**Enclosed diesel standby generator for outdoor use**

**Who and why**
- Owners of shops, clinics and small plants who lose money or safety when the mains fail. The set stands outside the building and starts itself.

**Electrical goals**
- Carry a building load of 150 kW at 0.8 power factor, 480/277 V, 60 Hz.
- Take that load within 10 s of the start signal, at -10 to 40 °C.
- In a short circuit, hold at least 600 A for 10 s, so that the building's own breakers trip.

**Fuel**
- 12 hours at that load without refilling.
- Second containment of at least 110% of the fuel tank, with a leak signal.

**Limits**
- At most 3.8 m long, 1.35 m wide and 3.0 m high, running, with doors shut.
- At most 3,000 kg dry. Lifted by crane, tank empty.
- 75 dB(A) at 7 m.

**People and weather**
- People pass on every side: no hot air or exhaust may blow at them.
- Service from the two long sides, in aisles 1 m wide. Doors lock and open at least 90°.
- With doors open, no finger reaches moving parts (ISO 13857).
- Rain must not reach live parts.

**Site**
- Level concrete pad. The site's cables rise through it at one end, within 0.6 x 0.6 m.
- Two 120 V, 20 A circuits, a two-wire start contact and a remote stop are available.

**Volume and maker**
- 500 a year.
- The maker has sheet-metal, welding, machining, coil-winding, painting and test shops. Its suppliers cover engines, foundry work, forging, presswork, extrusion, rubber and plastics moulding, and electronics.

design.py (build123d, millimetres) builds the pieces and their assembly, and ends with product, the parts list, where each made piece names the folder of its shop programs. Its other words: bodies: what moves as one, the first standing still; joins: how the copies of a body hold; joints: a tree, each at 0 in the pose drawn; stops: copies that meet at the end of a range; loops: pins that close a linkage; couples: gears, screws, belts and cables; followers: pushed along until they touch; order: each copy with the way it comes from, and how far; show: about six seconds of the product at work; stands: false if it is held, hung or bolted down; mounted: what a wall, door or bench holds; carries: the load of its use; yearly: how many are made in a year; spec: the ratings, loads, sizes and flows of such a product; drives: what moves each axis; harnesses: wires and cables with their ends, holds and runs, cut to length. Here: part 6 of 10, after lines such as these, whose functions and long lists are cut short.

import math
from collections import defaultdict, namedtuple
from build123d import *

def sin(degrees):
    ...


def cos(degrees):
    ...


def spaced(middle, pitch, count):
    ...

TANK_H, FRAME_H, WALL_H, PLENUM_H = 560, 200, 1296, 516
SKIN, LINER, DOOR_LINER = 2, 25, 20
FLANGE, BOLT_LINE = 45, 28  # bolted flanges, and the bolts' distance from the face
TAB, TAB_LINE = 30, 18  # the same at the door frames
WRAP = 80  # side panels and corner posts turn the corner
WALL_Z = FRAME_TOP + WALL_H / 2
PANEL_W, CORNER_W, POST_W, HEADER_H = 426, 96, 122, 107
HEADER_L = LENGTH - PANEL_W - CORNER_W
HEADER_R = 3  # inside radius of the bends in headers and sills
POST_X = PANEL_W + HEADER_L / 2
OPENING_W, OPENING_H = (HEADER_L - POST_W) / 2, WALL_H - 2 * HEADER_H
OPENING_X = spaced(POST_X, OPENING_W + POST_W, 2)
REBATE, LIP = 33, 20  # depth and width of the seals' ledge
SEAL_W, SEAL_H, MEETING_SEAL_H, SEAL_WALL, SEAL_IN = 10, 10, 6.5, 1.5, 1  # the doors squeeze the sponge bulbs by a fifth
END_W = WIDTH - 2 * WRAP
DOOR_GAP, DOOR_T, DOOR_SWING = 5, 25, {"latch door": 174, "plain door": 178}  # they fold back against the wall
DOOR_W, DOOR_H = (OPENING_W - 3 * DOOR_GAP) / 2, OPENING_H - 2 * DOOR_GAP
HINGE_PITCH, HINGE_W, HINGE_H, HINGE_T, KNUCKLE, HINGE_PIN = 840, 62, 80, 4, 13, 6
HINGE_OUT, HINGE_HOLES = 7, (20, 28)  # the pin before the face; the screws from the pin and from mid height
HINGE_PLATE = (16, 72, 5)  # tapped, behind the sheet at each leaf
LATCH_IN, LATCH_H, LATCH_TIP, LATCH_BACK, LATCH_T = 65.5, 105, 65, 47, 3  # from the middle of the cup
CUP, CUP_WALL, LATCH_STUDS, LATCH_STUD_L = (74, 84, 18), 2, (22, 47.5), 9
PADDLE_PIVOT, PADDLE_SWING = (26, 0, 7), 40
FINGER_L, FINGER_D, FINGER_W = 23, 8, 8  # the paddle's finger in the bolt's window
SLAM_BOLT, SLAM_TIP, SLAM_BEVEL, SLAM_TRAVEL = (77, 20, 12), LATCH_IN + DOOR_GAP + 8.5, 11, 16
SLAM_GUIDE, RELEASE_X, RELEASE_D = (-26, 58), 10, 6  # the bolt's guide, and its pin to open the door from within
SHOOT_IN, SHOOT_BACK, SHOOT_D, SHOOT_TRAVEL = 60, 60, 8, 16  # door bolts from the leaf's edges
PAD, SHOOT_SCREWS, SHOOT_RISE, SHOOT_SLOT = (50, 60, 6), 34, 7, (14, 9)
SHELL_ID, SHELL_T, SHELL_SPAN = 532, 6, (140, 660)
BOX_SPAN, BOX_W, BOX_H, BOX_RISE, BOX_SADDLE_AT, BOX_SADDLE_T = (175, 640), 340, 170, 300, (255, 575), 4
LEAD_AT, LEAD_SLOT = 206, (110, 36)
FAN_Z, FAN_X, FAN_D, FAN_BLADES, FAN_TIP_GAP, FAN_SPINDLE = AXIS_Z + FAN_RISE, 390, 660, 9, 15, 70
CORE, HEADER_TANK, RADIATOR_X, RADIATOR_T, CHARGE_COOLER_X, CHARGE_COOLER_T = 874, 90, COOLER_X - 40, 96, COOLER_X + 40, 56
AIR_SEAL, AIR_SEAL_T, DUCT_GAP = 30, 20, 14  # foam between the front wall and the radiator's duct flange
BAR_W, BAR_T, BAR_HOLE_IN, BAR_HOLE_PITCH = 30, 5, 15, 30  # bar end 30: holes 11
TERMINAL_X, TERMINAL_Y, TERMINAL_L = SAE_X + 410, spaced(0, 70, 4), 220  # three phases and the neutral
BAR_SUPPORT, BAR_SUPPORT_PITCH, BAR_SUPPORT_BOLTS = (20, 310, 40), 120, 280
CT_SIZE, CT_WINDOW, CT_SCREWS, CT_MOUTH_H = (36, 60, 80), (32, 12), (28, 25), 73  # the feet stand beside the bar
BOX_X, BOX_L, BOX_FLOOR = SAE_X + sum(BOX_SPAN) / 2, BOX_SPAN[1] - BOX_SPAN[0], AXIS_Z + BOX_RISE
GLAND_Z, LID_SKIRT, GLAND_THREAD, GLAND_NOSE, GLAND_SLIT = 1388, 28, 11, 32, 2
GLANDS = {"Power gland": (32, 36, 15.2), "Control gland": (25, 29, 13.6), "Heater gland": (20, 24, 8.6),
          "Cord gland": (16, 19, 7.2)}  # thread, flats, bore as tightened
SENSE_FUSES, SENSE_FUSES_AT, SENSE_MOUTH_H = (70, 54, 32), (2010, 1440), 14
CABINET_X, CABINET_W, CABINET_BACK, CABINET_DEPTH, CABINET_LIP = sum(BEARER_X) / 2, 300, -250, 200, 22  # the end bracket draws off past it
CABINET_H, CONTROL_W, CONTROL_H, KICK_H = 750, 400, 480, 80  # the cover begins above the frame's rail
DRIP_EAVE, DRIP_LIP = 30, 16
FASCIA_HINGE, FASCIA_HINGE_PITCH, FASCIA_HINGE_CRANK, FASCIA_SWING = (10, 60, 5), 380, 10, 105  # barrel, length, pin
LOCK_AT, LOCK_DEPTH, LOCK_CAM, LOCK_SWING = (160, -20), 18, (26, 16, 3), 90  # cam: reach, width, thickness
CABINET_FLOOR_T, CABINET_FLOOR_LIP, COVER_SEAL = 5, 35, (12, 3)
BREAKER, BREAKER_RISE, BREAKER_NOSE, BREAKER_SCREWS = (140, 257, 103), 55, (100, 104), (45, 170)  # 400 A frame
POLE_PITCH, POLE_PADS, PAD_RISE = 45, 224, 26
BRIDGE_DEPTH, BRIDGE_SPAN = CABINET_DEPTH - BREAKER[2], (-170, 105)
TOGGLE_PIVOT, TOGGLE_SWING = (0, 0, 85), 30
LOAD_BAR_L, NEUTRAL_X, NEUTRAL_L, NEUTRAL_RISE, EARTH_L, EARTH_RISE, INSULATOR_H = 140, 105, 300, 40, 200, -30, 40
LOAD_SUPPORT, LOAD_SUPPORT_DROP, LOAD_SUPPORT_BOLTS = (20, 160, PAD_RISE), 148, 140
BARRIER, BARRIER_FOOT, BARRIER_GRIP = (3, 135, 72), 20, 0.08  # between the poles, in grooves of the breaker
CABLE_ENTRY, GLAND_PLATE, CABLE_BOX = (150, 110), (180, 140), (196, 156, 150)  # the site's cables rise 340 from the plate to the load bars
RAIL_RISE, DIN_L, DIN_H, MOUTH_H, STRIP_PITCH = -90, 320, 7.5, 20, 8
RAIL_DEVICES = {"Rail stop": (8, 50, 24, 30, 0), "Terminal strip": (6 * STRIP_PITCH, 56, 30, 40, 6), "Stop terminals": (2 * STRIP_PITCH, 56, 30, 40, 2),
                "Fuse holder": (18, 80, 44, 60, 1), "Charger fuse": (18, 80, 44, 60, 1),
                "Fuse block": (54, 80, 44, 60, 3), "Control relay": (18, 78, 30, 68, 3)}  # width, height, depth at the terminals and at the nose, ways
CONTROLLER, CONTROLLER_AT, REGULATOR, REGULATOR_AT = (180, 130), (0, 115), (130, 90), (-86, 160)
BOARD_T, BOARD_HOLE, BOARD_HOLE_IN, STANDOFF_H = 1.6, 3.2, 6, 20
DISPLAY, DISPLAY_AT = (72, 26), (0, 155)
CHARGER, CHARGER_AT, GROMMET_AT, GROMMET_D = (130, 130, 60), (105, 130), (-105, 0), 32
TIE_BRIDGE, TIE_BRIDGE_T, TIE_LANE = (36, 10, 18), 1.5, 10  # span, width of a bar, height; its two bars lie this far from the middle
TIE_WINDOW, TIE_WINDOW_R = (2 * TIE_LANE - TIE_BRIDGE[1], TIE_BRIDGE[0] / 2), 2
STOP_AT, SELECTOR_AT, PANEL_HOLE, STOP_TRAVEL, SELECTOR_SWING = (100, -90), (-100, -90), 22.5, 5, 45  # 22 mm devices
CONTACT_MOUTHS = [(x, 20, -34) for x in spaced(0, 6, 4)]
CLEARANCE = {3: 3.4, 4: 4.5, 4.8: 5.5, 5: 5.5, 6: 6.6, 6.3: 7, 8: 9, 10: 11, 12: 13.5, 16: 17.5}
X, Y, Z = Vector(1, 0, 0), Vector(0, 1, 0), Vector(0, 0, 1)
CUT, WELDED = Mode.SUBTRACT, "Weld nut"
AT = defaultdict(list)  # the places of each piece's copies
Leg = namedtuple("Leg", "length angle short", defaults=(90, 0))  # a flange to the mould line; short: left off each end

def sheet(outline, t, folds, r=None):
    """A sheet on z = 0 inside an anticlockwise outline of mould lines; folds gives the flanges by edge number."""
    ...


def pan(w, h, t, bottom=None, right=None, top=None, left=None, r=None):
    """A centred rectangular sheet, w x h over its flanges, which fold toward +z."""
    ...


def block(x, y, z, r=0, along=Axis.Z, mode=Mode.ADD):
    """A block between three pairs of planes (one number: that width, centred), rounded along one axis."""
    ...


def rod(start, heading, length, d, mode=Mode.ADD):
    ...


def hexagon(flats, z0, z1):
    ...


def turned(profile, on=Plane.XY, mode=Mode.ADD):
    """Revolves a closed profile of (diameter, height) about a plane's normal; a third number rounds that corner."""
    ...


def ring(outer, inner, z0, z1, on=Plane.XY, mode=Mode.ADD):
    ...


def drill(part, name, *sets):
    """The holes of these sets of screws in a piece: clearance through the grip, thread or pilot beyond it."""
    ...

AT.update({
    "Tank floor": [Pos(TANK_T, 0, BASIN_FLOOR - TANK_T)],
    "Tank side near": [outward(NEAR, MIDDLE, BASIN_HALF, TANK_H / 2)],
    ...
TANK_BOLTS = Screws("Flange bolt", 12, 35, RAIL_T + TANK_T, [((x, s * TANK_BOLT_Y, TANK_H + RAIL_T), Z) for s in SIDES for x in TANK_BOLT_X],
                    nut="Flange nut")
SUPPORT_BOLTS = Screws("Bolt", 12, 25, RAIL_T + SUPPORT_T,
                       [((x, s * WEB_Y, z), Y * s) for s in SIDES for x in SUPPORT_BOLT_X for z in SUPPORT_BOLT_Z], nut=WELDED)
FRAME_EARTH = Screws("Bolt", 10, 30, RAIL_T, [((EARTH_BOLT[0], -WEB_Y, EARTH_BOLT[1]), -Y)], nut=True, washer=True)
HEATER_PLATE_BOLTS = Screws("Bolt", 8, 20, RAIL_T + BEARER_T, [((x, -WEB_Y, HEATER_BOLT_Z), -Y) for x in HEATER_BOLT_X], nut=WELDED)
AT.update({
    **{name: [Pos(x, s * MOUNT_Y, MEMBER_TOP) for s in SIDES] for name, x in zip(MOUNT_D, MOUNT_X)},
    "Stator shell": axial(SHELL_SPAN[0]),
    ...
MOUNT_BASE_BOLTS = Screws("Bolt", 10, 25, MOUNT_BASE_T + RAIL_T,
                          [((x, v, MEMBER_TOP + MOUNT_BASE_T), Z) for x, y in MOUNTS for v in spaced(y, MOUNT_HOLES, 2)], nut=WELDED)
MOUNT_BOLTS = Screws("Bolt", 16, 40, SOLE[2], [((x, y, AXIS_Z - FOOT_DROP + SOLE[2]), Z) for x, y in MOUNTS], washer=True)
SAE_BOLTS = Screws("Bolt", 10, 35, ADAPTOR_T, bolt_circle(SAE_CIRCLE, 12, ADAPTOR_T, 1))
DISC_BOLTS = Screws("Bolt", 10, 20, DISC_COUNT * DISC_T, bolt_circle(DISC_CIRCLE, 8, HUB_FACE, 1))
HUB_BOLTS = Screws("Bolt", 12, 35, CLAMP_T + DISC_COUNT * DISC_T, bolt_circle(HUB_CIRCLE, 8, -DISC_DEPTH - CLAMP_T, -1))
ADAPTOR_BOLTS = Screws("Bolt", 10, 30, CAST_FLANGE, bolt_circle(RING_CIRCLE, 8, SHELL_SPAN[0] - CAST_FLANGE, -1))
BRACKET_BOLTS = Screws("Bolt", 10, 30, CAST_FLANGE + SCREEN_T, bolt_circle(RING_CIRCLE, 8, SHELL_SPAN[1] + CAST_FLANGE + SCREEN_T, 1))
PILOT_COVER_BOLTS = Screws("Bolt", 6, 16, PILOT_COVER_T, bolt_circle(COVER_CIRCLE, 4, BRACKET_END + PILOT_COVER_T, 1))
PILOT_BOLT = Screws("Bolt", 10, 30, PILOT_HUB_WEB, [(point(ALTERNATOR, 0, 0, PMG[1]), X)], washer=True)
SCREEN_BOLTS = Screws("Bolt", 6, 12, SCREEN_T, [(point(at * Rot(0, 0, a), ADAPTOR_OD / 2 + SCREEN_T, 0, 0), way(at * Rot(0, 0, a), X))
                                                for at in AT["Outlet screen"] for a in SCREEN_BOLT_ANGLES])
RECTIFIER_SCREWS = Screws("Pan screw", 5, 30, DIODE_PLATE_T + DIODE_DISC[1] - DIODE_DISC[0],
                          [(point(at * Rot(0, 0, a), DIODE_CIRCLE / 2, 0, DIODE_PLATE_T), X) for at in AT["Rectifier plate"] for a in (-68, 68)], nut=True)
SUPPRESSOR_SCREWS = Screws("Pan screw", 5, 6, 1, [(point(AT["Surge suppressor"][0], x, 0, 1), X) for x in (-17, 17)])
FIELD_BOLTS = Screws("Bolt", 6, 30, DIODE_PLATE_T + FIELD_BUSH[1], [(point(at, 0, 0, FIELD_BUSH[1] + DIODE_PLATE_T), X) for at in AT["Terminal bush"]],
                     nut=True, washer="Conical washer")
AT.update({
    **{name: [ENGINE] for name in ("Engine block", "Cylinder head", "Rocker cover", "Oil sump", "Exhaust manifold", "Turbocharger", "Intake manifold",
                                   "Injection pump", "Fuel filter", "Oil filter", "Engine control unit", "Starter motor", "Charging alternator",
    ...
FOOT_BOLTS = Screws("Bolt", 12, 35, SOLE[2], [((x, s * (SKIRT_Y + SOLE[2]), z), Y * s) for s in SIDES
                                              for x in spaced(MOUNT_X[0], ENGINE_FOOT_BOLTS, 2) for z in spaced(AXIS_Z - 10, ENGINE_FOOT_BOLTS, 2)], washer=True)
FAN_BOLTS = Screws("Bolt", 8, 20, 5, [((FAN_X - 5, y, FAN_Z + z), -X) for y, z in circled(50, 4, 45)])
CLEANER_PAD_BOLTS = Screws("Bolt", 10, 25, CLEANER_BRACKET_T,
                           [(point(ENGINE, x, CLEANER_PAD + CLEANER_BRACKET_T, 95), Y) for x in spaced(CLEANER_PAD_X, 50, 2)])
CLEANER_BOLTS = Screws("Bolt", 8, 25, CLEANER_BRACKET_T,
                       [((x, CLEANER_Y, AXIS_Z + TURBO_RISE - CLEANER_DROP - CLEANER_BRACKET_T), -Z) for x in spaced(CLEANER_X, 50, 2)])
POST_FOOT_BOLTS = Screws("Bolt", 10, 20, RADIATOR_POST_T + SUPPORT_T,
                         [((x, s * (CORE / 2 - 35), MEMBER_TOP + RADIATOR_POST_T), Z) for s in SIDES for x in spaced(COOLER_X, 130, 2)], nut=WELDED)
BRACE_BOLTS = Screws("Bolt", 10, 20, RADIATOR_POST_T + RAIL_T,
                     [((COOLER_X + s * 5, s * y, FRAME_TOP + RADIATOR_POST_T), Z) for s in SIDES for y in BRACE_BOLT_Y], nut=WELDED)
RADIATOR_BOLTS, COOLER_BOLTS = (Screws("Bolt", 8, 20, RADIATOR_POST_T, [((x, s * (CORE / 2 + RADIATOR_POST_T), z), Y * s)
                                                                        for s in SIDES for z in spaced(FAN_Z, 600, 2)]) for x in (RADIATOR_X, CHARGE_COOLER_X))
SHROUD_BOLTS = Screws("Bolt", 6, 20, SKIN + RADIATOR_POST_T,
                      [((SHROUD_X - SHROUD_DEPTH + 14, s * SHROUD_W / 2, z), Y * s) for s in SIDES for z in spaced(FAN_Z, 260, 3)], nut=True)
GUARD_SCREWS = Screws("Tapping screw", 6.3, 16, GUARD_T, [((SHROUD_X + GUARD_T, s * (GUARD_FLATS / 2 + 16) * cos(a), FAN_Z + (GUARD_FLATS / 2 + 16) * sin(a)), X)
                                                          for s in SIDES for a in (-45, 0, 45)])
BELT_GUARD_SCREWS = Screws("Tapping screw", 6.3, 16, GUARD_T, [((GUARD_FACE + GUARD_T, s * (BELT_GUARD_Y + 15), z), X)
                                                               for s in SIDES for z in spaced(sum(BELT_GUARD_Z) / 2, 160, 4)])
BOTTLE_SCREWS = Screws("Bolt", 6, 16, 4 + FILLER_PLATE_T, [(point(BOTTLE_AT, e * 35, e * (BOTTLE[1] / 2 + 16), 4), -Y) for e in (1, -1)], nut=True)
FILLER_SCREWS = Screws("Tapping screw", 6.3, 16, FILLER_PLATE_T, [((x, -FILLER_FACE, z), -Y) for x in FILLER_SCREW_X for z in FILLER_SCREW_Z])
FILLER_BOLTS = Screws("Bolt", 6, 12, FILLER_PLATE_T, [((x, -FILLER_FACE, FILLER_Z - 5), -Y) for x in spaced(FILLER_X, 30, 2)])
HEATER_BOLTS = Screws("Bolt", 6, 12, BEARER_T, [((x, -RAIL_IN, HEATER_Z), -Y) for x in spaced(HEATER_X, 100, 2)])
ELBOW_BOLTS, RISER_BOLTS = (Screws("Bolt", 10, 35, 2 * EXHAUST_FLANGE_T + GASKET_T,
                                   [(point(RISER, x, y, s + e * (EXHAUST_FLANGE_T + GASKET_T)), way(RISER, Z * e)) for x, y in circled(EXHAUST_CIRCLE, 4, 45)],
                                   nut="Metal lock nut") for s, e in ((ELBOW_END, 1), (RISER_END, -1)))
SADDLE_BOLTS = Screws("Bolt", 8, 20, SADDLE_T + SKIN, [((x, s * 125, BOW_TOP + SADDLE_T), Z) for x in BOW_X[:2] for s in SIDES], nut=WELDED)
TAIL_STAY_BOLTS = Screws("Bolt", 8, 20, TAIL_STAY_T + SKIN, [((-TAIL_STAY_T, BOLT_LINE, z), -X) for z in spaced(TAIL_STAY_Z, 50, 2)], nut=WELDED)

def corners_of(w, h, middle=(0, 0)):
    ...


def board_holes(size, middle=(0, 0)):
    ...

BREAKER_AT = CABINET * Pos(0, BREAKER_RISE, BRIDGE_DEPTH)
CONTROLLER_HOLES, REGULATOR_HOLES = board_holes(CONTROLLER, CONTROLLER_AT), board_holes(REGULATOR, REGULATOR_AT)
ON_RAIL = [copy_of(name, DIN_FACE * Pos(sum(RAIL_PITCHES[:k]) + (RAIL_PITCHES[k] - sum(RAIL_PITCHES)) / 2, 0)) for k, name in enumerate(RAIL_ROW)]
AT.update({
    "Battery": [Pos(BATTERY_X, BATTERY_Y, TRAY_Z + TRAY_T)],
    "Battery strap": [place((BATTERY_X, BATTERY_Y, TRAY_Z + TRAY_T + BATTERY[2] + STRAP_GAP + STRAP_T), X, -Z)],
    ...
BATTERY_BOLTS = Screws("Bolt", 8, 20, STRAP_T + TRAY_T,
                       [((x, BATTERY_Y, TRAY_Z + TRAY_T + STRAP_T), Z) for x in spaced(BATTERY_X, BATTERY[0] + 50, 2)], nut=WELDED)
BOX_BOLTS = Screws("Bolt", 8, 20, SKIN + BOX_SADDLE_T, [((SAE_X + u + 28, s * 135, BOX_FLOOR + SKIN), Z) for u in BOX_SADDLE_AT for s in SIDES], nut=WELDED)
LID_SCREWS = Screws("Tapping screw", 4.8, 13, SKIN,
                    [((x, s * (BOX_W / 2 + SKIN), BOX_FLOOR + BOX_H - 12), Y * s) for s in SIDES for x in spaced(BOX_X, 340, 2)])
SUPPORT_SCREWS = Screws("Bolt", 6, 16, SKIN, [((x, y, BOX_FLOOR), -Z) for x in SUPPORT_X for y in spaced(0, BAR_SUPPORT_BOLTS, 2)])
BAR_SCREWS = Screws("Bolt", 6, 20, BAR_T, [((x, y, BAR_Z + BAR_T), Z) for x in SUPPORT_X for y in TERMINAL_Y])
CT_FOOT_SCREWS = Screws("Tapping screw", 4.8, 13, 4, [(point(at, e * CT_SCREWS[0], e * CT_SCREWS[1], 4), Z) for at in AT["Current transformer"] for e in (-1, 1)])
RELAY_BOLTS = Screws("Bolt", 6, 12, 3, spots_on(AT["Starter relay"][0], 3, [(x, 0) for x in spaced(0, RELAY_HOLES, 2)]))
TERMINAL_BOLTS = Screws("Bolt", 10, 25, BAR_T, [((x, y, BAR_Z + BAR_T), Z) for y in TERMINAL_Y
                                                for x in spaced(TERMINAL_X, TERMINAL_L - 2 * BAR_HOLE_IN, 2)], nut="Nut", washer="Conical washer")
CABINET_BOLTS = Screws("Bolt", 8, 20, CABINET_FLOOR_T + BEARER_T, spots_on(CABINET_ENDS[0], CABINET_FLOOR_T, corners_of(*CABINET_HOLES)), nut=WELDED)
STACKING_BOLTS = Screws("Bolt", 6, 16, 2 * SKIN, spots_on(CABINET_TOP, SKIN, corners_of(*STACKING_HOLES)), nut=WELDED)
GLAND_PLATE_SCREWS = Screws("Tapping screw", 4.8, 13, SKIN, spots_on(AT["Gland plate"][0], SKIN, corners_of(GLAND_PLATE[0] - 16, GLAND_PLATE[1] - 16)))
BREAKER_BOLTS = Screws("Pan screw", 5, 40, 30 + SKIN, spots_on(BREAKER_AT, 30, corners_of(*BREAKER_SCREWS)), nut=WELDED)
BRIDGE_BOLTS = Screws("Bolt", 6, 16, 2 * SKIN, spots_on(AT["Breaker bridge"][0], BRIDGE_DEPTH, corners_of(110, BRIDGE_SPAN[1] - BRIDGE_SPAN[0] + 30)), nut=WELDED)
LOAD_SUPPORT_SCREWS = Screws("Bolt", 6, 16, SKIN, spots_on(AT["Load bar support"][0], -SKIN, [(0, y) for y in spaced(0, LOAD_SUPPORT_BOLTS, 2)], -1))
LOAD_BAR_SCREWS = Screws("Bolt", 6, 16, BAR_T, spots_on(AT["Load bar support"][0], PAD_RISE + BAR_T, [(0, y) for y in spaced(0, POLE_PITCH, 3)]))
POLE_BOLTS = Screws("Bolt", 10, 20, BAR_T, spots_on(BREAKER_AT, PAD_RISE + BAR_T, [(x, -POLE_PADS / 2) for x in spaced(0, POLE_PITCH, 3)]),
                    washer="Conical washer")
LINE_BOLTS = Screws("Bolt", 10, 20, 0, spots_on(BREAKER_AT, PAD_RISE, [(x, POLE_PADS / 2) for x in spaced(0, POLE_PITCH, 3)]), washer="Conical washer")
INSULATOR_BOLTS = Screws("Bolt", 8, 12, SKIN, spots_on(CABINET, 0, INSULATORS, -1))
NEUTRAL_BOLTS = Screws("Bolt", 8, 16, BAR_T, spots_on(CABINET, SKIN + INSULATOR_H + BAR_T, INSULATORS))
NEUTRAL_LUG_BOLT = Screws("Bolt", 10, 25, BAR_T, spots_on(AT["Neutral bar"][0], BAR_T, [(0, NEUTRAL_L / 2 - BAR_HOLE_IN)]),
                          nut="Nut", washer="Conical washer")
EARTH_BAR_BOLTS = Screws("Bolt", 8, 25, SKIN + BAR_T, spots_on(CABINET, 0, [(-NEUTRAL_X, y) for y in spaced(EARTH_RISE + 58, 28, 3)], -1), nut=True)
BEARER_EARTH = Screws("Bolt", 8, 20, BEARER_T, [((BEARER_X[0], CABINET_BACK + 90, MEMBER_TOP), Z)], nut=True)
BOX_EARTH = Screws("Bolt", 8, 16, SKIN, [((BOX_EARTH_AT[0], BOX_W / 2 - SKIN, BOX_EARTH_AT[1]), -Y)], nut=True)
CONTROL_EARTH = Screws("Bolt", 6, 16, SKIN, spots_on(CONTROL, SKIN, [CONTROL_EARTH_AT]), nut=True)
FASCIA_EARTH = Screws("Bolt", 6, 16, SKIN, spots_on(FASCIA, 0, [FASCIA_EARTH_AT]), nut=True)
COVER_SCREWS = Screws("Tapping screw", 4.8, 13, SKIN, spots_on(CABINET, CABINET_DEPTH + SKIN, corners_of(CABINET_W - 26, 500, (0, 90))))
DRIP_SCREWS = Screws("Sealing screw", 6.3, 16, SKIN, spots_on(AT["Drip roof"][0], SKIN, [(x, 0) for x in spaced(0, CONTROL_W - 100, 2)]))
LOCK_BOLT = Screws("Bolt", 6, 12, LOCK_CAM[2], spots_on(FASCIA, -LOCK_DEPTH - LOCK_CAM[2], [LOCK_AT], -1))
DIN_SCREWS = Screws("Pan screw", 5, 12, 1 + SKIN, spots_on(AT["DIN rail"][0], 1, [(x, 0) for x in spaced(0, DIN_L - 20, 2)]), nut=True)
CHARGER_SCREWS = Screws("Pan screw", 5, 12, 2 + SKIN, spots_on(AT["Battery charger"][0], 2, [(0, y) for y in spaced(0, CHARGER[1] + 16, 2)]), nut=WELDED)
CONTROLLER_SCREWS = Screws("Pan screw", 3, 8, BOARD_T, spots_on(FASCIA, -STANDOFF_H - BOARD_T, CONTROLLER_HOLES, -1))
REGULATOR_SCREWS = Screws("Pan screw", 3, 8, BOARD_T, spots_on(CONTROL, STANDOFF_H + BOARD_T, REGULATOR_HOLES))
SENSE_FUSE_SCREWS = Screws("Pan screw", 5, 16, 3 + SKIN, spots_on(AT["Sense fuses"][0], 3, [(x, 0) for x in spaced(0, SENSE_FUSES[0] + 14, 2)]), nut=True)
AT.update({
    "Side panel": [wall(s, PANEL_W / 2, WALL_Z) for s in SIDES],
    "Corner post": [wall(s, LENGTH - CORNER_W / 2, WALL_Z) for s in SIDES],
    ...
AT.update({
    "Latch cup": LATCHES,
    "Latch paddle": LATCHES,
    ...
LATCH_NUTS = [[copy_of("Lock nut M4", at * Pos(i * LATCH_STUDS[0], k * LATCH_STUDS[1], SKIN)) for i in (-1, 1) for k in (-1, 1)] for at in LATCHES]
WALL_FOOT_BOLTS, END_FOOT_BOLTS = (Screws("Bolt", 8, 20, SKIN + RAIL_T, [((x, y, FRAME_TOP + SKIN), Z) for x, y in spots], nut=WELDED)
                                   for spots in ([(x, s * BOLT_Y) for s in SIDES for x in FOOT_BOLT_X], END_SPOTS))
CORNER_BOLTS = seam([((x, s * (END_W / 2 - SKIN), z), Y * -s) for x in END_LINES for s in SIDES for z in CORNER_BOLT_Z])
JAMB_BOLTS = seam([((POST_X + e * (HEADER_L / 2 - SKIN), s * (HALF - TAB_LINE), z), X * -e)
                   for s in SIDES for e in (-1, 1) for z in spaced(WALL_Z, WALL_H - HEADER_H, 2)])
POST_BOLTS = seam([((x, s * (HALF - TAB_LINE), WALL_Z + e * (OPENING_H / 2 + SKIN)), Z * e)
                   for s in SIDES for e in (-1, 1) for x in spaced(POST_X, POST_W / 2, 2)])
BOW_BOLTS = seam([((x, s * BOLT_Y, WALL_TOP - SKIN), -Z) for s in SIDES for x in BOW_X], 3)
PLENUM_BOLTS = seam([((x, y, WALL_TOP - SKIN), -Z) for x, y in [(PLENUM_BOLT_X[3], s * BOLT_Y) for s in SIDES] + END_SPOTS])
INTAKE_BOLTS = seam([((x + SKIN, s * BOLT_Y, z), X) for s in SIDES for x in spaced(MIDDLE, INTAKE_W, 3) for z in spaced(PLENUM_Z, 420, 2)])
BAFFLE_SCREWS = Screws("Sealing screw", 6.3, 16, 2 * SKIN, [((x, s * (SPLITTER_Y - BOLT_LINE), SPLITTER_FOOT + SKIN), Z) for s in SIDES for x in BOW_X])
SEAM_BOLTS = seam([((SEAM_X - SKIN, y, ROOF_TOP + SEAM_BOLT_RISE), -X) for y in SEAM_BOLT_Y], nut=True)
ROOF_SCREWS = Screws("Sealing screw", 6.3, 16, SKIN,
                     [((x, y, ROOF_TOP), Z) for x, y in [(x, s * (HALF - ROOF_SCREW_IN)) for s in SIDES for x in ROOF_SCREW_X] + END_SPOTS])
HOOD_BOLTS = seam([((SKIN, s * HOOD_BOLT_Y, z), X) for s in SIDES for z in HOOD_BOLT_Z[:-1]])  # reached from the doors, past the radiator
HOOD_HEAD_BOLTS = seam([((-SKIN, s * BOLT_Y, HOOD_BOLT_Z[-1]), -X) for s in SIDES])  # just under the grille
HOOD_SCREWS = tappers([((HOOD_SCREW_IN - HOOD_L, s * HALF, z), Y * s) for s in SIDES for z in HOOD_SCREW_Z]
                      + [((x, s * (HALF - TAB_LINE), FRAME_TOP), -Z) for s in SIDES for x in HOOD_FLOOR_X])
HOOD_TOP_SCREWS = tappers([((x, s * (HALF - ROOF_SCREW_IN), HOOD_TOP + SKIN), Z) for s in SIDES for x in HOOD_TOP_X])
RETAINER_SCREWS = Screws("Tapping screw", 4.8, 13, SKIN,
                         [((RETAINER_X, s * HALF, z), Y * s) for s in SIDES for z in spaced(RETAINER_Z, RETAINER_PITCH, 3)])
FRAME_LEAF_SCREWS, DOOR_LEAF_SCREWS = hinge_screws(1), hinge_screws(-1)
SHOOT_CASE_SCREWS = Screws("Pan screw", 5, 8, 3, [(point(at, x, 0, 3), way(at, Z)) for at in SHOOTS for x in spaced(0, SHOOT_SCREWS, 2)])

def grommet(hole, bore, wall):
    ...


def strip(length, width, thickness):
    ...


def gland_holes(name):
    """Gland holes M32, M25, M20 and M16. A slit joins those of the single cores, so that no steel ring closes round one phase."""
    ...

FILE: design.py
def make_terminal_lid():
    with BuildPart() as p:
        pan(BOX_L + 2 * SKIN + 1, BOX_W + 2 * SKIN, SKIN, *[LID_SKIRT] * 4)
        drill(p, "Terminal lid", LID_SCREWS)
    return p.part


def make_lead_sleeve():
    length, width = LEAD_SLOT
    reach = BOX_RISE + SKIN - SHELL_ID / 2 + 10
    with BuildPart() as p:
        for grown, depth, mode in ((8, 3, Mode.ADD), (0, reach + 3, Mode.ADD), (-6, reach + 3, CUT)):  # collar, sleeve, bore
            with BuildSketch(Plane.XY.offset(3)):
                SlotOverall(length + grown, width + grown, rotation=90)
            extrude(amount=-depth, mode=mode)
    return p.part


def make_bar_support():
    with BuildPart() as p:
        Box(*BAR_SUPPORT, align=(Align.CENTER, Align.CENTER, Align.MIN))
        drill(p, "Bar support", SUPPORT_SCREWS, BAR_SCREWS)
    return p.part


def make_terminal_bar():
    with BuildPart() as p:
        block(TERMINAL_L, BAR_W, (0, BAR_T))
        drill(p, "Terminal bar", BAR_SCREWS, TERMINAL_BOLTS)
    return p.part


def make_current_transformer():
    middle = BAR_SUPPORT[2] + BAR_T / 2
    with BuildPart() as p:
        block(*CT_SIZE[:2], (0, CT_SIZE[2]), 6, Axis.X)
        block(2 * CT_SCREWS[0] + 16, 2 * CT_SCREWS[1] + 14, (0, 4), 4)
        block(CT_SIZE[0], CT_WINDOW[0], (middle - CT_WINDOW[1] / 2, middle + CT_WINDOW[1] / 2), mode=CUT)
        for y in spaced(0, STRIP_PITCH, 2):
            rod((CT_SIZE[0] / 2, y, CT_MOUTH_H), -X, 10, 4, CUT)
            rod((CT_SIZE[0] / 2 - 6, y, CT_SIZE[2]), -Z, 3, 5, CUT)
        drill(p, "Current transformer", CT_FOOT_SCREWS)
    return p.part


def make_sense_fuses():
    length, width, depth = SENSE_FUSES
    with BuildPart() as p:
        block(length, width, (0, depth - 8), 2)
        block(length + 28, 16, (0, 3), 4)
        for y in spaced(0, width / 3, 3):
            block(length - 24, (y - 7, y + 7), (0, depth), 2)
            for e in (-1, 1):
                rod((e * length / 2, y, SENSE_MOUTH_H), X * -e, 10, 5, CUT)
        drill(p, "Sense fuses", SENSE_FUSE_SCREWS)
    return p.part


def make_tie_bridge():
    span, width, height = TIE_BRIDGE
    leg = [height - TIE_BRIDGE_T, Leg(16, -90)]
    with BuildPart() as p:
        pan(2 * TIE_LANE + width, span, TIE_BRIDGE_T, bottom=leg, top=leg)
        block(*TIE_WINDOW, (0, TIE_BRIDGE_T), TIE_WINDOW_R, mode=CUT)
    return p.part


def gland(size, flats, bore):
    with BuildPart() as p:
        turned([(0, -GLAND_THREAD), (size, -GLAND_THREAD), (size, 24), (size - 3, 29), (bore + 3, GLAND_NOSE), (0, GLAND_NOSE)])
        hexagon(flats, 0, 5)
        hexagon(flats, 11, 23)
        Hole(bore / 2)
    return p.part


def gland_nut(size, flats):
    with BuildPart() as p:
        hexagon(flats + 3, -6, 0)
        Hole(size / 2)
    return p.part


def make_power_gland():
    return gland(*GLANDS["Power gland"])


def make_power_gland_nut():
    return gland_nut(*GLANDS["Power gland"][:2])


def make_control_gland():
    return gland(*GLANDS["Control gland"])


def make_control_gland_nut():
    return gland_nut(*GLANDS["Control gland"][:2])


def make_cord_gland():
    return gland(*GLANDS["Cord gland"])


def make_cord_gland_nut():
    return gland_nut(*GLANDS["Cord gland"][:2])


def make_heater_gland():
    return gland(*GLANDS["Heater gland"])


def make_heater_gland_nut():
    return gland_nut(*GLANDS["Heater gland"][:2])


# ---- Breaker cabinet

def make_breaker_cabinet():
    side = [CABINET_DEPTH, CABINET_LIP]
    with BuildPart() as p:
        pan(CABINET_W, CABINET_H, SKIN, left=side, right=side)
        gland_holes("Breaker cabinet")
        drill(p, "Breaker cabinet", BRIDGE_BOLTS, INSULATOR_BOLTS, EARTH_BAR_BOLTS, COVER_SCREWS)
    return p.part


def cabinet_tray(width):
    with BuildPart() as p:
        pan(width - 2 * SKIN, CABINET_DEPTH - 2 * SKIN, SKIN, *[CABINET_LIP] * 4)
    return p.part


def make_cabinet_floor():
    with BuildPart() as p:
        pan(CABINET_W - 2 * SKIN, CABINET_DEPTH - 2 * SKIN, CABINET_FLOOR_T, KICK_H + 15, *[CABINET_FLOOR_LIP] * 3)
        block(GLAND_PLATE[0] + 4, GLAND_PLATE[1] + 4, (0, CABINET_FLOOR_T), 5, mode=CUT)
        drill(p, "Cabinet floor", CABINET_BOLTS)
    return p.part


def make_cable_box():
    """Hangs between the bearers, over the cable well."""
    with BuildPart() as p:
        pan(*CABLE_BOX[:2], SKIN, *[CABLE_BOX[2]] * 4)
        block(*CABLE_ENTRY, (0, SKIN), 8, mode=CUT)
        drill(p, "Cable box", GLAND_PLATE_SCREWS)
    return p.part


def make_cover_seal():
    return strip(CABINET_W - 2 * CABINET_LIP, *COVER_SEAL)


def partition(name, width):
    with BuildPart() as p:
        add(cabinet_tray(width))
        rod((AT[name][0].inverse() * AT["Partition grommet"][0]).position, Z, SKIN, GROMMET_D, CUT)
        drill(p, name, STACKING_BOLTS)
    return p.part


def make_cabinet_partition():
    return partition("Cabinet partition", CABINET_W)


def make_partition_grommet():
    """The site's shore supply and start wires come up through it."""
    return grommet(GROMMET_D, GROMMET_D - 7, 2 * SKIN)


def make_gland_plate():
    """Aluminium, so that single cores may pass; drilled on site."""
    with BuildPart() as p:
        block(*GLAND_PLATE, (0, SKIN), 5)
        drill(p, "Gland plate", GLAND_PLATE_SCREWS)
    return p.part


def make_breaker_bridge():
    leg = [BRIDGE_DEPTH - 2 * SKIN, Leg(26, -90)]
    with BuildPart() as p:
        pan(LOAD_SUPPORT[1], BRIDGE_SPAN[1] - BRIDGE_SPAN[0], SKIN, bottom=leg, top=leg)
        drill(p, "Breaker bridge", BREAKER_BOLTS, BRIDGE_BOLTS, LOAD_SUPPORT_SCREWS)
    return p.part


def make_breaker_case():
    w, h, depth = BREAKER
    with BuildPart() as p:
        block(w, h, (0, depth), 3)
        block(*BREAKER_NOSE, (depth, depth + 6), 4)
        for x in spaced(0, POLE_PITCH, 3):
            for e in (-1, 1):
                block((x - 18, x + 18), (e * (POLE_PADS / 2 - 17), e * h / 2), (PAD_RISE, depth), mode=CUT)
        with Locations([BREAKER_AT.inverse() * at for at in AT["Phase barrier"]]):
            Box(BARRIER[0] - BARRIER_GRIP, *BARRIER[1:], align=(Align.CENTER, Align.CENTER, Align.MIN), mode=CUT)
        for x, y in corners_of(*BREAKER_SCREWS):
            rod((x, y, 30), Z, depth, 11, CUT)
        block(24.4, 26, (TOGGLE_PIVOT[2] - 12, depth + 6), mode=CUT)
        rod((-13, 0, TOGGLE_PIVOT[2]), X, 26, 6)
        drill(p, "Breaker case", BREAKER_BOLTS, POLE_BOLTS, LINE_BOLTS)
    return p.part


def make_breaker_toggle():
    with BuildPart() as p:
        block(24, 12, (-8, 58), 4, Axis.X)
        rod((-12, 0, 0), X, 24, 6.1, CUT)
    return p.part


def make_phase_barrier():
    return strip(*BARRIER)


def bar(name, length, *sets):
    """A flat bar along y, with the two holes of a bar end 30 at the bottom."""
    with BuildPart() as p:
        block(BAR_W, length, (0, BAR_T))
        with Locations([(0, BAR_HOLE_IN + k * BAR_HOLE_PITCH - length / 2) for k in (0, 1)]):
            Hole(CLEARANCE[10] / 2)
        drill(p, name, *sets)
    return p.part


def make_load_bar():
    return bar("Load bar", LOAD_BAR_L, POLE_BOLTS, LOAD_BAR_SCREWS)


def make_load_bar_support():
    with BuildPart() as p:
        Box(*LOAD_SUPPORT, align=(Align.CENTER, Align.CENTER, Align.MIN))
        drill(p, "Load bar support", LOAD_SUPPORT_SCREWS, LOAD_BAR_SCREWS)
    return p.part


def make_neutral_bar():
    return bar("Neutral bar", NEUTRAL_L, NEUTRAL_BOLTS, NEUTRAL_LUG_BOLT)


def make_earth_bar():
    """Bolted to the cabinet's back, and stepped forward for the lugs' nuts."""
    half, step = BAR_W / 2, 36
    with BuildPart() as p:
        sheet([(-half, 0), (half, 0), (half, EARTH_L / 2), (-half, EARTH_L / 2)], BAR_T, {0: [step, Leg(EARTH_L / 2 - 15, -90)]})
        with Locations([(0, 15 + BAR_HOLE_IN + k * BAR_HOLE_PITCH - EARTH_L / 2) for k in (0, 1)]):
            Hole(CLEARANCE[10] / 2)
        drill(p, "Earth bar", EARTH_BAR_BOLTS)
    return p.part


def make_bar_insulator():
    with BuildPart() as p:
        turned([(0, 0), (32, 0), (32, 8), (26, 12), (26, INSULATOR_H - 12), (32, INSULATOR_H - 8), (32, INSULATOR_H), (0, INSULATOR_H)])
        hexagon(36, INSULATOR_H / 2 - 5, INSULATOR_H / 2 + 5)
        drill(p, "Bar insulator", INSULATOR_BOLTS, NEUTRAL_BOLTS)
    return p.part


def make_breaker_cover():
    with BuildPart() as p:
        with BuildSketch():
            with Locations((0, KICK_H / 2)):
                RectangleRounded(CABINET_W, CABINET_H - KICK_H - 2, 3)
            with Locations((0, BREAKER_RISE)):
                RectangleRounded(BREAKER_NOSE[0] + 2, BREAKER_NOSE[1] + 2, 4, mode=CUT)
        extrude(amount=SKIN)
        drill(p, "Breaker cover", COVER_SCREWS)
    return p.part


# ---- Control box

def make_control_box():
    side = [CABINET_DEPTH, CABINET_LIP]
    with BuildPart() as p:
        pan(CONTROL_W, CONTROL_H, SKIN, left=side, right=side)
        gland_holes("Control box")
        with Locations(REGULATOR_HOLES):
            Hole(4.2 / 2, SKIN)
        drill(p, "Control box", DIN_SCREWS, CHARGER_SCREWS, CONTROL_EARTH)
    return p.part


def make_control_box_floor():
    return partition("Control box floor", CONTROL_W)


def make_control_box_top():
    with BuildPart() as p:
        add(cabinet_tray(CONTROL_W))
        drill(p, "Control box top", DRIP_SCREWS)
    return p.part


def make_drip_roof():
    """Sheds what drips from the plenum over its far end, into the cable well."""
    with BuildPart() as p:
        pan(CONTROL_W + 2 * DRIP_EAVE, CABINET_DEPTH + 2 * DRIP_EAVE, SKIN, DRIP_LIP, Leg(DRIP_LIP, -90), DRIP_LIP, DRIP_LIP)
        drill(p, "Drip roof", DRIP_SCREWS)
    return p.part


def make_fascia_seal():
    return strip(CONTROL_W - 2 * CABINET_LIP, *COVER_SEAL)

def make_control_fascia():
    with BuildPart() as p:
        with BuildSketch():
            RectangleRounded(CONTROL_W, CONTROL_H - 2, 3)
            with Locations(DISPLAY_AT):
                RectangleRounded(*DISPLAY, 2, mode=CUT)
            with Locations(STOP_AT, SELECTOR_AT, LOCK_AT):
                Circle(PANEL_HOLE / 2, mode=CUT)
            with Locations(CONTROLLER_HOLES):
                Circle(4.2 / 2, mode=CUT)
        extrude(amount=SKIN)
        drill(p, "Control fascia", FASCIA_EARTH)
    return p.part


def cranked_leaf(reach, span):
    """From the hinge's barrel round to the front of the fascia."""
    block((-2, 2), span, (3, FASCIA_HINGE_CRANK))
    block((-2, reach), span, (FASCIA_HINGE_CRANK, FASCIA_HINGE_CRANK + 4))


def make_fascia_hinge_pin():
    barrel, length, pin = FASCIA_HINGE
    with BuildPart() as stop:
        cranked_leaf(FASCIA_HINGE_CRANK, (-length / 2, 0))
    with BuildPart() as p:
        rod((0, 0, 0), -Y, length / 2, barrel)
        rod((0, 0, 0), Y, length / 2 - 5, pin)
        block((2, barrel / 2 + 0.2), (-length / 2, 0), (-24, -2))
        add(stop.part.rotate(Axis.Y, -FASCIA_SWING))
    return p.part


def make_fascia_hinge_socket():
    barrel, length, pin = FASCIA_HINGE
    with BuildPart() as p:
        rod((0, 0, 0), Y, length / 2, barrel)
        cranked_leaf(24, (0, length / 2))
        rod((0, 0, 0), Y, length / 2 - 4, pin + 0.1, CUT)
    return p.part


def make_cam_lock_body():
    with BuildPart() as p:
        turned([(14.1, 0.1 - LOCK_DEPTH), (22, 0.1 - LOCK_DEPTH), (22, 0), (28, 0), (27, 5), (18.2, 5), (18.2, 0), (14.1, 0)])
    return p.part


def make_cam_lock_nut():
    return gland_nut(22, 24)


def make_cam_lock_insert():
    with BuildPart() as p:
        turned([(0, -LOCK_DEPTH), (14, -LOCK_DEPTH), (14, 0), (18, 0), (18, 5), (0, 5)])
        block(8, 8, (0.3 - LOCK_DEPTH - LOCK_CAM[2], -LOCK_DEPTH))
        block(18, 2, (2, 5), mode=CUT)  # it takes a screwdriver
        rod((0, 0, -6), -Z, LOCK_DEPTH, LOCK_BOLT.d, CUT)
    return p.part


def make_cam_lock_tongue():
    """It turns in behind the box's lip."""
    reach, width, t = LOCK_CAM
    with BuildPart() as p:
        block((-width / 2, 20), width, (-LOCK_DEPTH - t, -LOCK_DEPTH))
        block((20 - t, 20), width, (-LOCK_DEPTH, -2 * SKIN))
        block((20 - t, reach), width, (-2 * SKIN - t, -2 * SKIN))
        chamfer(p.edges().filter_by(Axis.X).group_by(Axis.Z)[-1], t / 2)
        block(8, 8, (-LOCK_DEPTH - t, -LOCK_DEPTH), mode=CUT)
    return p.part


def make_din_rail():
    half = [(13.5, 0), (13.5, 6.5), (17.5, 6.5), (17.5, 7.5), (12.5, 7.5), (12.5, 1)]  # EN 60715, 35 x 7.5
    with BuildPart() as p:
        with BuildSketch(Plane.YZ):
            Polygon(*half, *[(-y, z) for y, z in half[::-1]], align=None)
        extrude(amount=DIN_L / 2, both=True)
        with BuildSketch(), GridLocations(25, 0, 13, 1):
            SlotOverall(15, 5.3)
        extrude(amount=1, mode=CUT)
    return p.part


def rail_device(name):
    """A device on the DIN rail: its foot's floor lies on z = 0, two hooks reach behind the lips, and each way has a screw terminal at both ends."""
    width, height, depth, nose, ways = RAIL_DEVICES[name]
    half = [(17.6, 0), (17.6, -1.15), (16.5, -1.15), (17.6, -4), (height / 2, -4), (height / 2, depth), (height / 2 - 12, depth), (height / 2 - 12, nose)]
    with BuildPart() as p:
        with BuildSketch(Plane.YZ):
            Polygon(*half, *[(-y, z) for y, z in half[::-1]], align=None)
        extrude(amount=width / 2, both=True)
        for x, e in [(x, e) for x in spaced(0, width / max(ways, 1), ways) for e in (-1, 1)]:
            rod((x, e * height / 2, MOUTH_H), Y * -e, 10, 5, CUT)
            rod((x, e * (height / 2 - 6), depth), -Z, 4, 5, CUT)
    return p.part


def make_rail_stop():
    return rail_device("Rail stop")


def make_fuse_holder():
    return rail_device("Fuse holder")


def make_charger_fuse():
    return rail_device("Charger fuse")


def make_fuse_block():
    return rail_device("Fuse block")


def make_control_relay():
    return rail_device("Control relay")


def make_terminal_strip():
    return rail_device("Terminal strip")


def make_stop_terminals():
    return rail_device("Stop terminals")


def make_battery_charger():
    w, h, depth = CHARGER
    with BuildPart() as p:
        block(w, h, (0, depth), 4)
        block(w - 30, h + 32, (0, 2), 4)
        with Locations((0, 0, depth)), GridLocations(12, 0, 9, 1):
            Box(7, h, 20, mode=CUT)
        drill(p, "Battery charger", CHARGER_SCREWS)
    return p.part


def make_board_standoff():
    with BuildPart() as p:
        ring(4.2, 3, 0, STANDOFF_H)
    return p.part


def board(size):
    with BuildPart() as p:
        with BuildSketch():
            Rectangle(*size)
            with Locations(board_holes(size)):
                Circle(BOARD_HOLE / 2, mode=CUT)
        extrude(amount=BOARD_T)
    return p.part


def make_controller_board():
    return board(CONTROLLER)


def make_regulator_board():
    return board(REGULATOR)


def make_display_window():
    with BuildPart() as p:
        block(DISPLAY[0] + 24, DISPLAY[1] + 24, (0, 2), 5)
    return p.part


def make_selector_body():
    with BuildPart() as p:
        turned([(0, -18), (22, -18), (22, 0), (30, 0), (29, 8), (14.1, 8), (14.1, -12), (0, -12)])  # 22 mm device
    return p.part


def make_selector_knob():
    with BuildPart() as p:
        turned([(0, -12), (14, -12), (14, 8.1), (26, 8.1), (26, 12), (0, 12)])
        block(7, 28, (12, 26), 3)
    return p.part


def make_stop_button_body():
    return make_selector_body()


def make_stop_button_head():
    under = 8 + STOP_TRAVEL
    with BuildPart() as p:
        turned([(0, STOP_TRAVEL - 12), (14, STOP_TRAVEL - 12), (14, under), (40, under), (40, under + 14), (0, under + 14)])
        fillet(p.edges().filter_by(GeomType.CIRCLE).sort_by(Axis.Z)[-1], 7)
    return p.part


def make_contact_block():
    with BuildPart() as p:
        block(30, 40, (-44, 0), 3)
        rod((0, 0, 0), -Z, 18, 22, CUT)
        for mouth in CONTACT_MOUTHS:
            rod(mouth, -Y, 10, 4, CUT)
    return p.part


# ---- Enclosure walls

def jamb(short):
    """The return at a door opening, with the ledge for the seal."""
    return [REBATE, Leg(LIP, -90, short)]


def make_side_panel():
    with BuildPart() as p:
        pan(PANEL_W, WALL_H, SKIN, FLANGE, jamb(HEADER_H + LIP - 3), FLANGE, [WRAP, FLANGE])
        drill(p, "Side panel", WALL_FOOT_BOLTS, CORNER_BOLTS, JAMB_BOLTS, BOW_BOLTS, HOOD_BOLTS, FRAME_LEAF_SCREWS)
    return p.part


def make_corner_post():
    with BuildPart() as p:
        pan(CORNER_W, WALL_H, SKIN, FLANGE, [WRAP, FLANGE], FLANGE, jamb(HEADER_H + LIP - 3))
        drill(p, "Corner post", WALL_FOOT_BOLTS, CORNER_BOLTS, JAMB_BOLTS, FRAME_LEAF_SCREWS)
    return p.part


def make_centre_post():
    with BuildPart() as p:
        pan(POST_W, OPENING_H, SKIN, TAB, jamb(LIP - 3), TAB, jamb(LIP - 3))
        drill(p, "Centre post", POST_BOLTS, FRAME_LEAF_SCREWS)
    return p.part


def shoot_holes(y):
    """Slots for the door bolts in a ledge at y, to suit either side of the set."""
    for x in OPENING_X:
        for hand in (-1, 1):
            mouth = Plane((hand * (x + DOOR_GAP / 2 + SHOOT_IN - POST_X), y - SKIN, SKIN + PAD[2] + SHOOT_RISE), x_dir=X, z_dir=Y)
            with BuildSketch(mouth, mode=Mode.PRIVATE) as slot:
                SlotOverall(*SHOOT_SLOT)
            extrude(slot.sketch, amount=2 * SKIN, dir=Y, mode=CUT)


def make_sill():
    with BuildPart() as p:
        pan(HEADER_L, HEADER_H, SKIN, FLANGE, TAB, jamb(0), TAB, HEADER_R)
        shoot_holes(HEADER_H / 2)
        drill(p, "Sill", WALL_FOOT_BOLTS, JAMB_BOLTS, POST_BOLTS)
    return p.part


def make_header():
    with BuildPart() as p:
        pan(HEADER_L, HEADER_H, SKIN, jamb(0), TAB, FLANGE, TAB, HEADER_R)
        shoot_holes(-HEADER_H / 2)
        drill(p, "Header", BOW_BOLTS, PLENUM_BOLTS, JAMB_BOLTS, POST_BOLTS)
    return p.part


def make_front_wall():
    with BuildPart() as p:
        pan(END_W, WALL_H, SKIN, *[FLANGE] * 4)
        with BuildSketch():
            with Locations((0, FAN_Z - WALL_Z)):
                RectangleRounded(CORE - 2 * AIR_SEAL, CORE - 2 * AIR_SEAL, 10)
        extrude(amount=SKIN, mode=CUT)
        drill(p, "Front wall", END_FOOT_BOLTS, CORNER_BOLTS, PLENUM_BOLTS)
    return p.part


def make_rear_wall():
    with BuildPart() as p:
        pan(END_W, WALL_H, SKIN, *[FLANGE] * 4)
        drill(p, "Rear wall", END_FOOT_BOLTS, CORNER_BOLTS, PLENUM_BOLTS)
    return p.part


def liner(w, h, align=Align.CENTER):
    with BuildPart() as p:
        with BuildSketch():
            Rectangle(w, h, align=align)
        extrude(amount=LINER)
    return p.part


def make_side_liner():
    return liner(PANEL_W - 2 * TAB, WALL_H - 2 * FLANGE)


def make_rear_liner():
    return liner(END_W - 2 * LINER, WALL_H - 2 * LINER)


# ---- Doors

def make_latch_door():
    with BuildPart() as p:
        pan(DOOR_W, DOOR_H, SKIN, *[DOOR_T] * 4)
        with BuildSketch(Plane((DOOR_W / 2 - LATCH_IN, 0, 0))):
            RectangleRounded(CUP[0] + 5, CUP[1] + 1, 5)
            with GridLocations(2 * LATCH_STUDS[0], 2 * LATCH_STUDS[1], 2, 2):
                SlotOverall(2 * CLEARANCE[4], CLEARANCE[4])
        extrude(amount=SKIN, mode=CUT)
        drill(p, "Latch door", DOOR_LEAF_SCREWS)
    return p.part


def make_plain_door():
    with BuildPart() as p:
        pan(DOOR_W, DOOR_H, SKIN, *[DOOR_T] * 4)
        rod((SHOOT_IN - DOOR_W / 2, -DOOR_H / 2, SKIN + PAD[2] + SHOOT_RISE), Y, DOOR_H, SHOOT_D + 1, CUT)
        drill(p, "Plain door", DOOR_LEAF_SCREWS)
    return p.part


def door_liner(hand, windows):
    with BuildPart() as p:
        with BuildSketch():
            Rectangle(DOOR_W - 5 * SKIN, DOOR_H - 5 * SKIN)
            with Locations([(hand * DOOR_W / 2, z) for z in spaced(0, HINGE_PITCH, 2)]):
                Rectangle(HINGE_W, HINGE_H + 10, mode=CUT)
            for middle, size in windows:
                with Locations(middle):
                    Rectangle(*size, mode=CUT)
        extrude(amount=DOOR_LINER)
    return p.part


def make_latch_door_liner():
    return door_liner(-1, [((DOOR_W / 2 - LATCH_IN, 0), (2 * LATCH_IN, LATCH_H + 15))])


def make_plain_door_liner():
    return door_liner(1, [((SHOOT_IN - DOOR_W / 2, y), (PAD[0] + 10, 2 * SHOOT_BACK + 16)) for y in spaced(0, DOOR_H - 2 * SHOOT_BACK, 2)])


def bulb_seal(height, length, on):
    """A hollow D section that stands on a plane's x axis."""
    with BuildPart() as p:
        with BuildSketch(on) as section:
            Rectangle(SEAL_W, height, align=(Align.CENTER, Align.MIN))
            fillet(section.vertices().group_by(Axis.Y)[-1], 4)
            fillet(section.vertices().group_by(Axis.Y)[0], 2)
            offset(amount=-SEAL_WALL, mode=CUT)
        extrude(amount=length / 2, both=True)
    return p.part


def make_door_seal():
    return bulb_seal(SEAL_H, OPENING_W - 2 * SEAL_IN, Plane.YZ.rotated((180, 0, 0)))


def make_jamb_seal():
    return bulb_seal(SEAL_H, OPENING_H - 2 * (SEAL_IN + SEAL_W), Plane.YZ.rotated((180, 0, 0)))


def make_meeting_seal():
    return bulb_seal(MEETING_SEAL_H, DOOR_H - 4 * SKIN, Plane.ZX.rotated((0, 180, 0)))


def hinge_leaf(hand, knuckles):
    """A leaf toward hand along x, with its knuckles between pairs of heights."""
    block((hand * (KNUCKLE / 2 + 0.5), hand * HINGE_W / 2), (HINGE_OUT - HINGE_T, HINGE_OUT), HINGE_H, 4, Axis.Y)
    for z0, z1 in knuckles:
        rod((0, 0, z0), Z, z1 - z0, KNUCKLE)
        block((hand * 2.5, hand * 12), (HINGE_OUT - HINGE_T, HINGE_OUT), (z0, z1))
    for e in (-1, 1):
        rod((hand * HINGE_HOLES[0], 0, e * HINGE_HOLES[1]), Y, HINGE_OUT, CLEARANCE[5], CUT)


def make_hinge_frame_leaf():
    with BuildPart() as p:
        hinge_leaf(1, [(-HINGE_H / 2, -HINGE_H / 4), (HINGE_H / 4, HINGE_H / 2)])
        rod((0, 0, -HINGE_H / 4), Z, HINGE_H / 2, HINGE_PIN)
    return p.part


def make_hinge_door_leaf():
    with BuildPart() as p:
        hinge_leaf(-1, [(0.1 - HINGE_H / 4, HINGE_H / 4 - 0.1)])
        Hole(HINGE_PIN / 2 + 0.05)
    return p.part


def hinge_plate_blank():
    with BuildPart() as p:
        with BuildSketch():
            RectangleRounded(*HINGE_PLATE[:2], 3)
        extrude(amount=HINGE_PLATE[2])
    return p.part


def make_hinge_plate():
    with BuildPart() as p:
        add(hinge_plate_blank())
        with GridLocations(0, 2 * HINGE_HOLES[1], 1, 2):
            Hole(DOOR_LEAF_SCREWS.d / 2)  # M5
    return p.part


def make_latch_cup():
    (w, h, depth), bolt_w, bolt_top = CUP, SLAM_BOLT[1], DOOR_T + SLAM_BOLT[2]
    with BuildPart() as p:
        with BuildSketch() as s:
            Polygon((LATCH_BACK, -LATCH_H / 2), (LATCH_BACK, LATCH_H / 2), (-w / 2, LATCH_H / 2), (-LATCH_TIP, 0), (-w / 2, -LATCH_H / 2), align=None)
            fillet(s.vertices(), 12)
        extrude(amount=-LATCH_T)
        chamfer(p.edges().group_by(Axis.Z)[0], 1.5)
        block(w, h, (0, depth), 5)
        block(w - 2 * CUP_WALL, h - 2 * CUP_WALL, (-LATCH_T, depth - CUP_WALL), 3, mode=CUT)
        block(SLAM_GUIDE, bolt_w + 3 * CUP_WALL, (depth, bolt_top + CUP_WALL))
        block((SLAM_GUIDE[0] + CUP_WALL, SLAM_GUIDE[1]), bolt_w + 0.2, (DOOR_T - 0.1, bolt_top + 0.1), mode=CUT)  # the spring lies behind the bolt
        block(tuple(spaced(PADDLE_PIVOT[0], SLAM_TRAVEL, 2)), FINGER_W + 1, (depth - CUP_WALL, depth), mode=CUT)  # the finger's way out
        block(tuple(spaced(PADDLE_PIVOT[0], SLAM_TRAVEL + 5, 2)), FINGER_W + 1, (depth, DOOR_T), mode=CUT)
        block((RELEASE_X - SLAM_TRAVEL - RELEASE_D / 2, RELEASE_X + RELEASE_D / 2), RELEASE_D + 0.4, (bolt_top, bolt_top + CUP_WALL), mode=CUT)
        rod((PADDLE_PIVOT[0], -h / 2 + 1, PADDLE_PIVOT[2]), Y, h - 2, 4)
        rod((-48, 0, -LATCH_T), -Z, 2, 17)  # key lock
        block((-49, -47), 9, (-LATCH_T - 2, -LATCH_T), mode=CUT)
        with GridLocations(2 * LATCH_STUDS[0], 2 * LATCH_STUDS[1], 2, 2):
            Cylinder(2, LATCH_STUD_L, align=(Align.CENTER, Align.CENTER, Align.MIN))
    return p.part


def make_latch_paddle():
    x, _, z = PADDLE_PIVOT
    span = CUP[1] - 2 * CUP_WALL - 0.4
    with BuildPart() as p:
        block((-18, x + 2), span - 4, (-2, 1), 4)
        block((x - 5, x + 1), span - 12, (0, z))
        rod((x, -span / 2, z), Y, span, 10)
        with BuildSketch(Plane(PADDLE_PIVOT, x_dir=(sin(PADDLE_SWING / 2), 0, cos(PADDLE_SWING / 2)), z_dir=Y)):
            Rectangle(FINGER_L, FINGER_D / 2, align=(Align.MIN, Align.CENTER))
            with Locations((FINGER_L, 0)):
                Circle(FINGER_D / 2)
        extrude(amount=FINGER_W / 2, both=True)
        rod((x, -span / 2, z), Y, span, 4.1, CUT)
    return p.part


def make_latch_bolt():
    """It catches behind the other leaf's edge; its bevel lets the door be pushed shut."""
    length, w, t = SLAM_BOLT
    window = PADDLE_PIVOT[0] + FINGER_L * sin(PADDLE_SWING / 2) - FINGER_D / 2
    with BuildPart() as p:
        block((SLAM_TIP - length, SLAM_TIP), w, (DOOR_T, DOOR_T + t))
        chamfer(p.edges().filter_by(Axis.Y).group_by(Axis.X)[-1].sort_by(Axis.Z)[-1], SLAM_BEVEL)
        block((window, window + FINGER_D + SLAM_TRAVEL), FINGER_W + 0.4, (DOOR_T, DOOR_T + t), mode=CUT)
        rod((RELEASE_X, 0, DOOR_T + t), Z, t, RELEASE_D)
    return p.part


def make_door_bolt_pad():
    with BuildPart() as p:
        with BuildSketch():
            RectangleRounded(*PAD[:2], 3)
        extrude(amount=-PAD[2])
        with GridLocations(SHOOT_SCREWS, 0, 2, 1):
            Hole(5 / 2)  # M5
    return p.part


def make_door_bolt_case():
    with BuildPart() as p:
        block(PAD[0] - 4, PAD[1], (0, 3), 4)
        block(18, PAD[1], (0, 2 * SHOOT_RISE))
        rod((0, -PAD[1] / 2, SHOOT_RISE), Y, PAD[1], SHOOT_D + 0.2, CUT)
        block(5.2, (-SHOOT_TRAVEL - 2.5, 2.5), (SHOOT_RISE, 2 * SHOOT_RISE), mode=CUT)
        with GridLocations(SHOOT_SCREWS, 0, 2, 1):
            Hole(CLEARANCE[5] / 2)
    return p.part


def make_door_bolt_pin():
    with BuildPart() as p:
        rod((0, -12, SHOOT_RISE), Y, 12 + SHOOT_BACK + SHOOT_TRAVEL - 2, SHOOT_D)
        chamfer(p.edges().sort_by(Axis.Y)[-1], 1.5)
        block(5, 5, (SHOOT_RISE, 2 * SHOOT_RISE + 2))
        rod((0, 0, 2 * SHOOT_RISE + 2), Z, 12, 14)
    return p.part
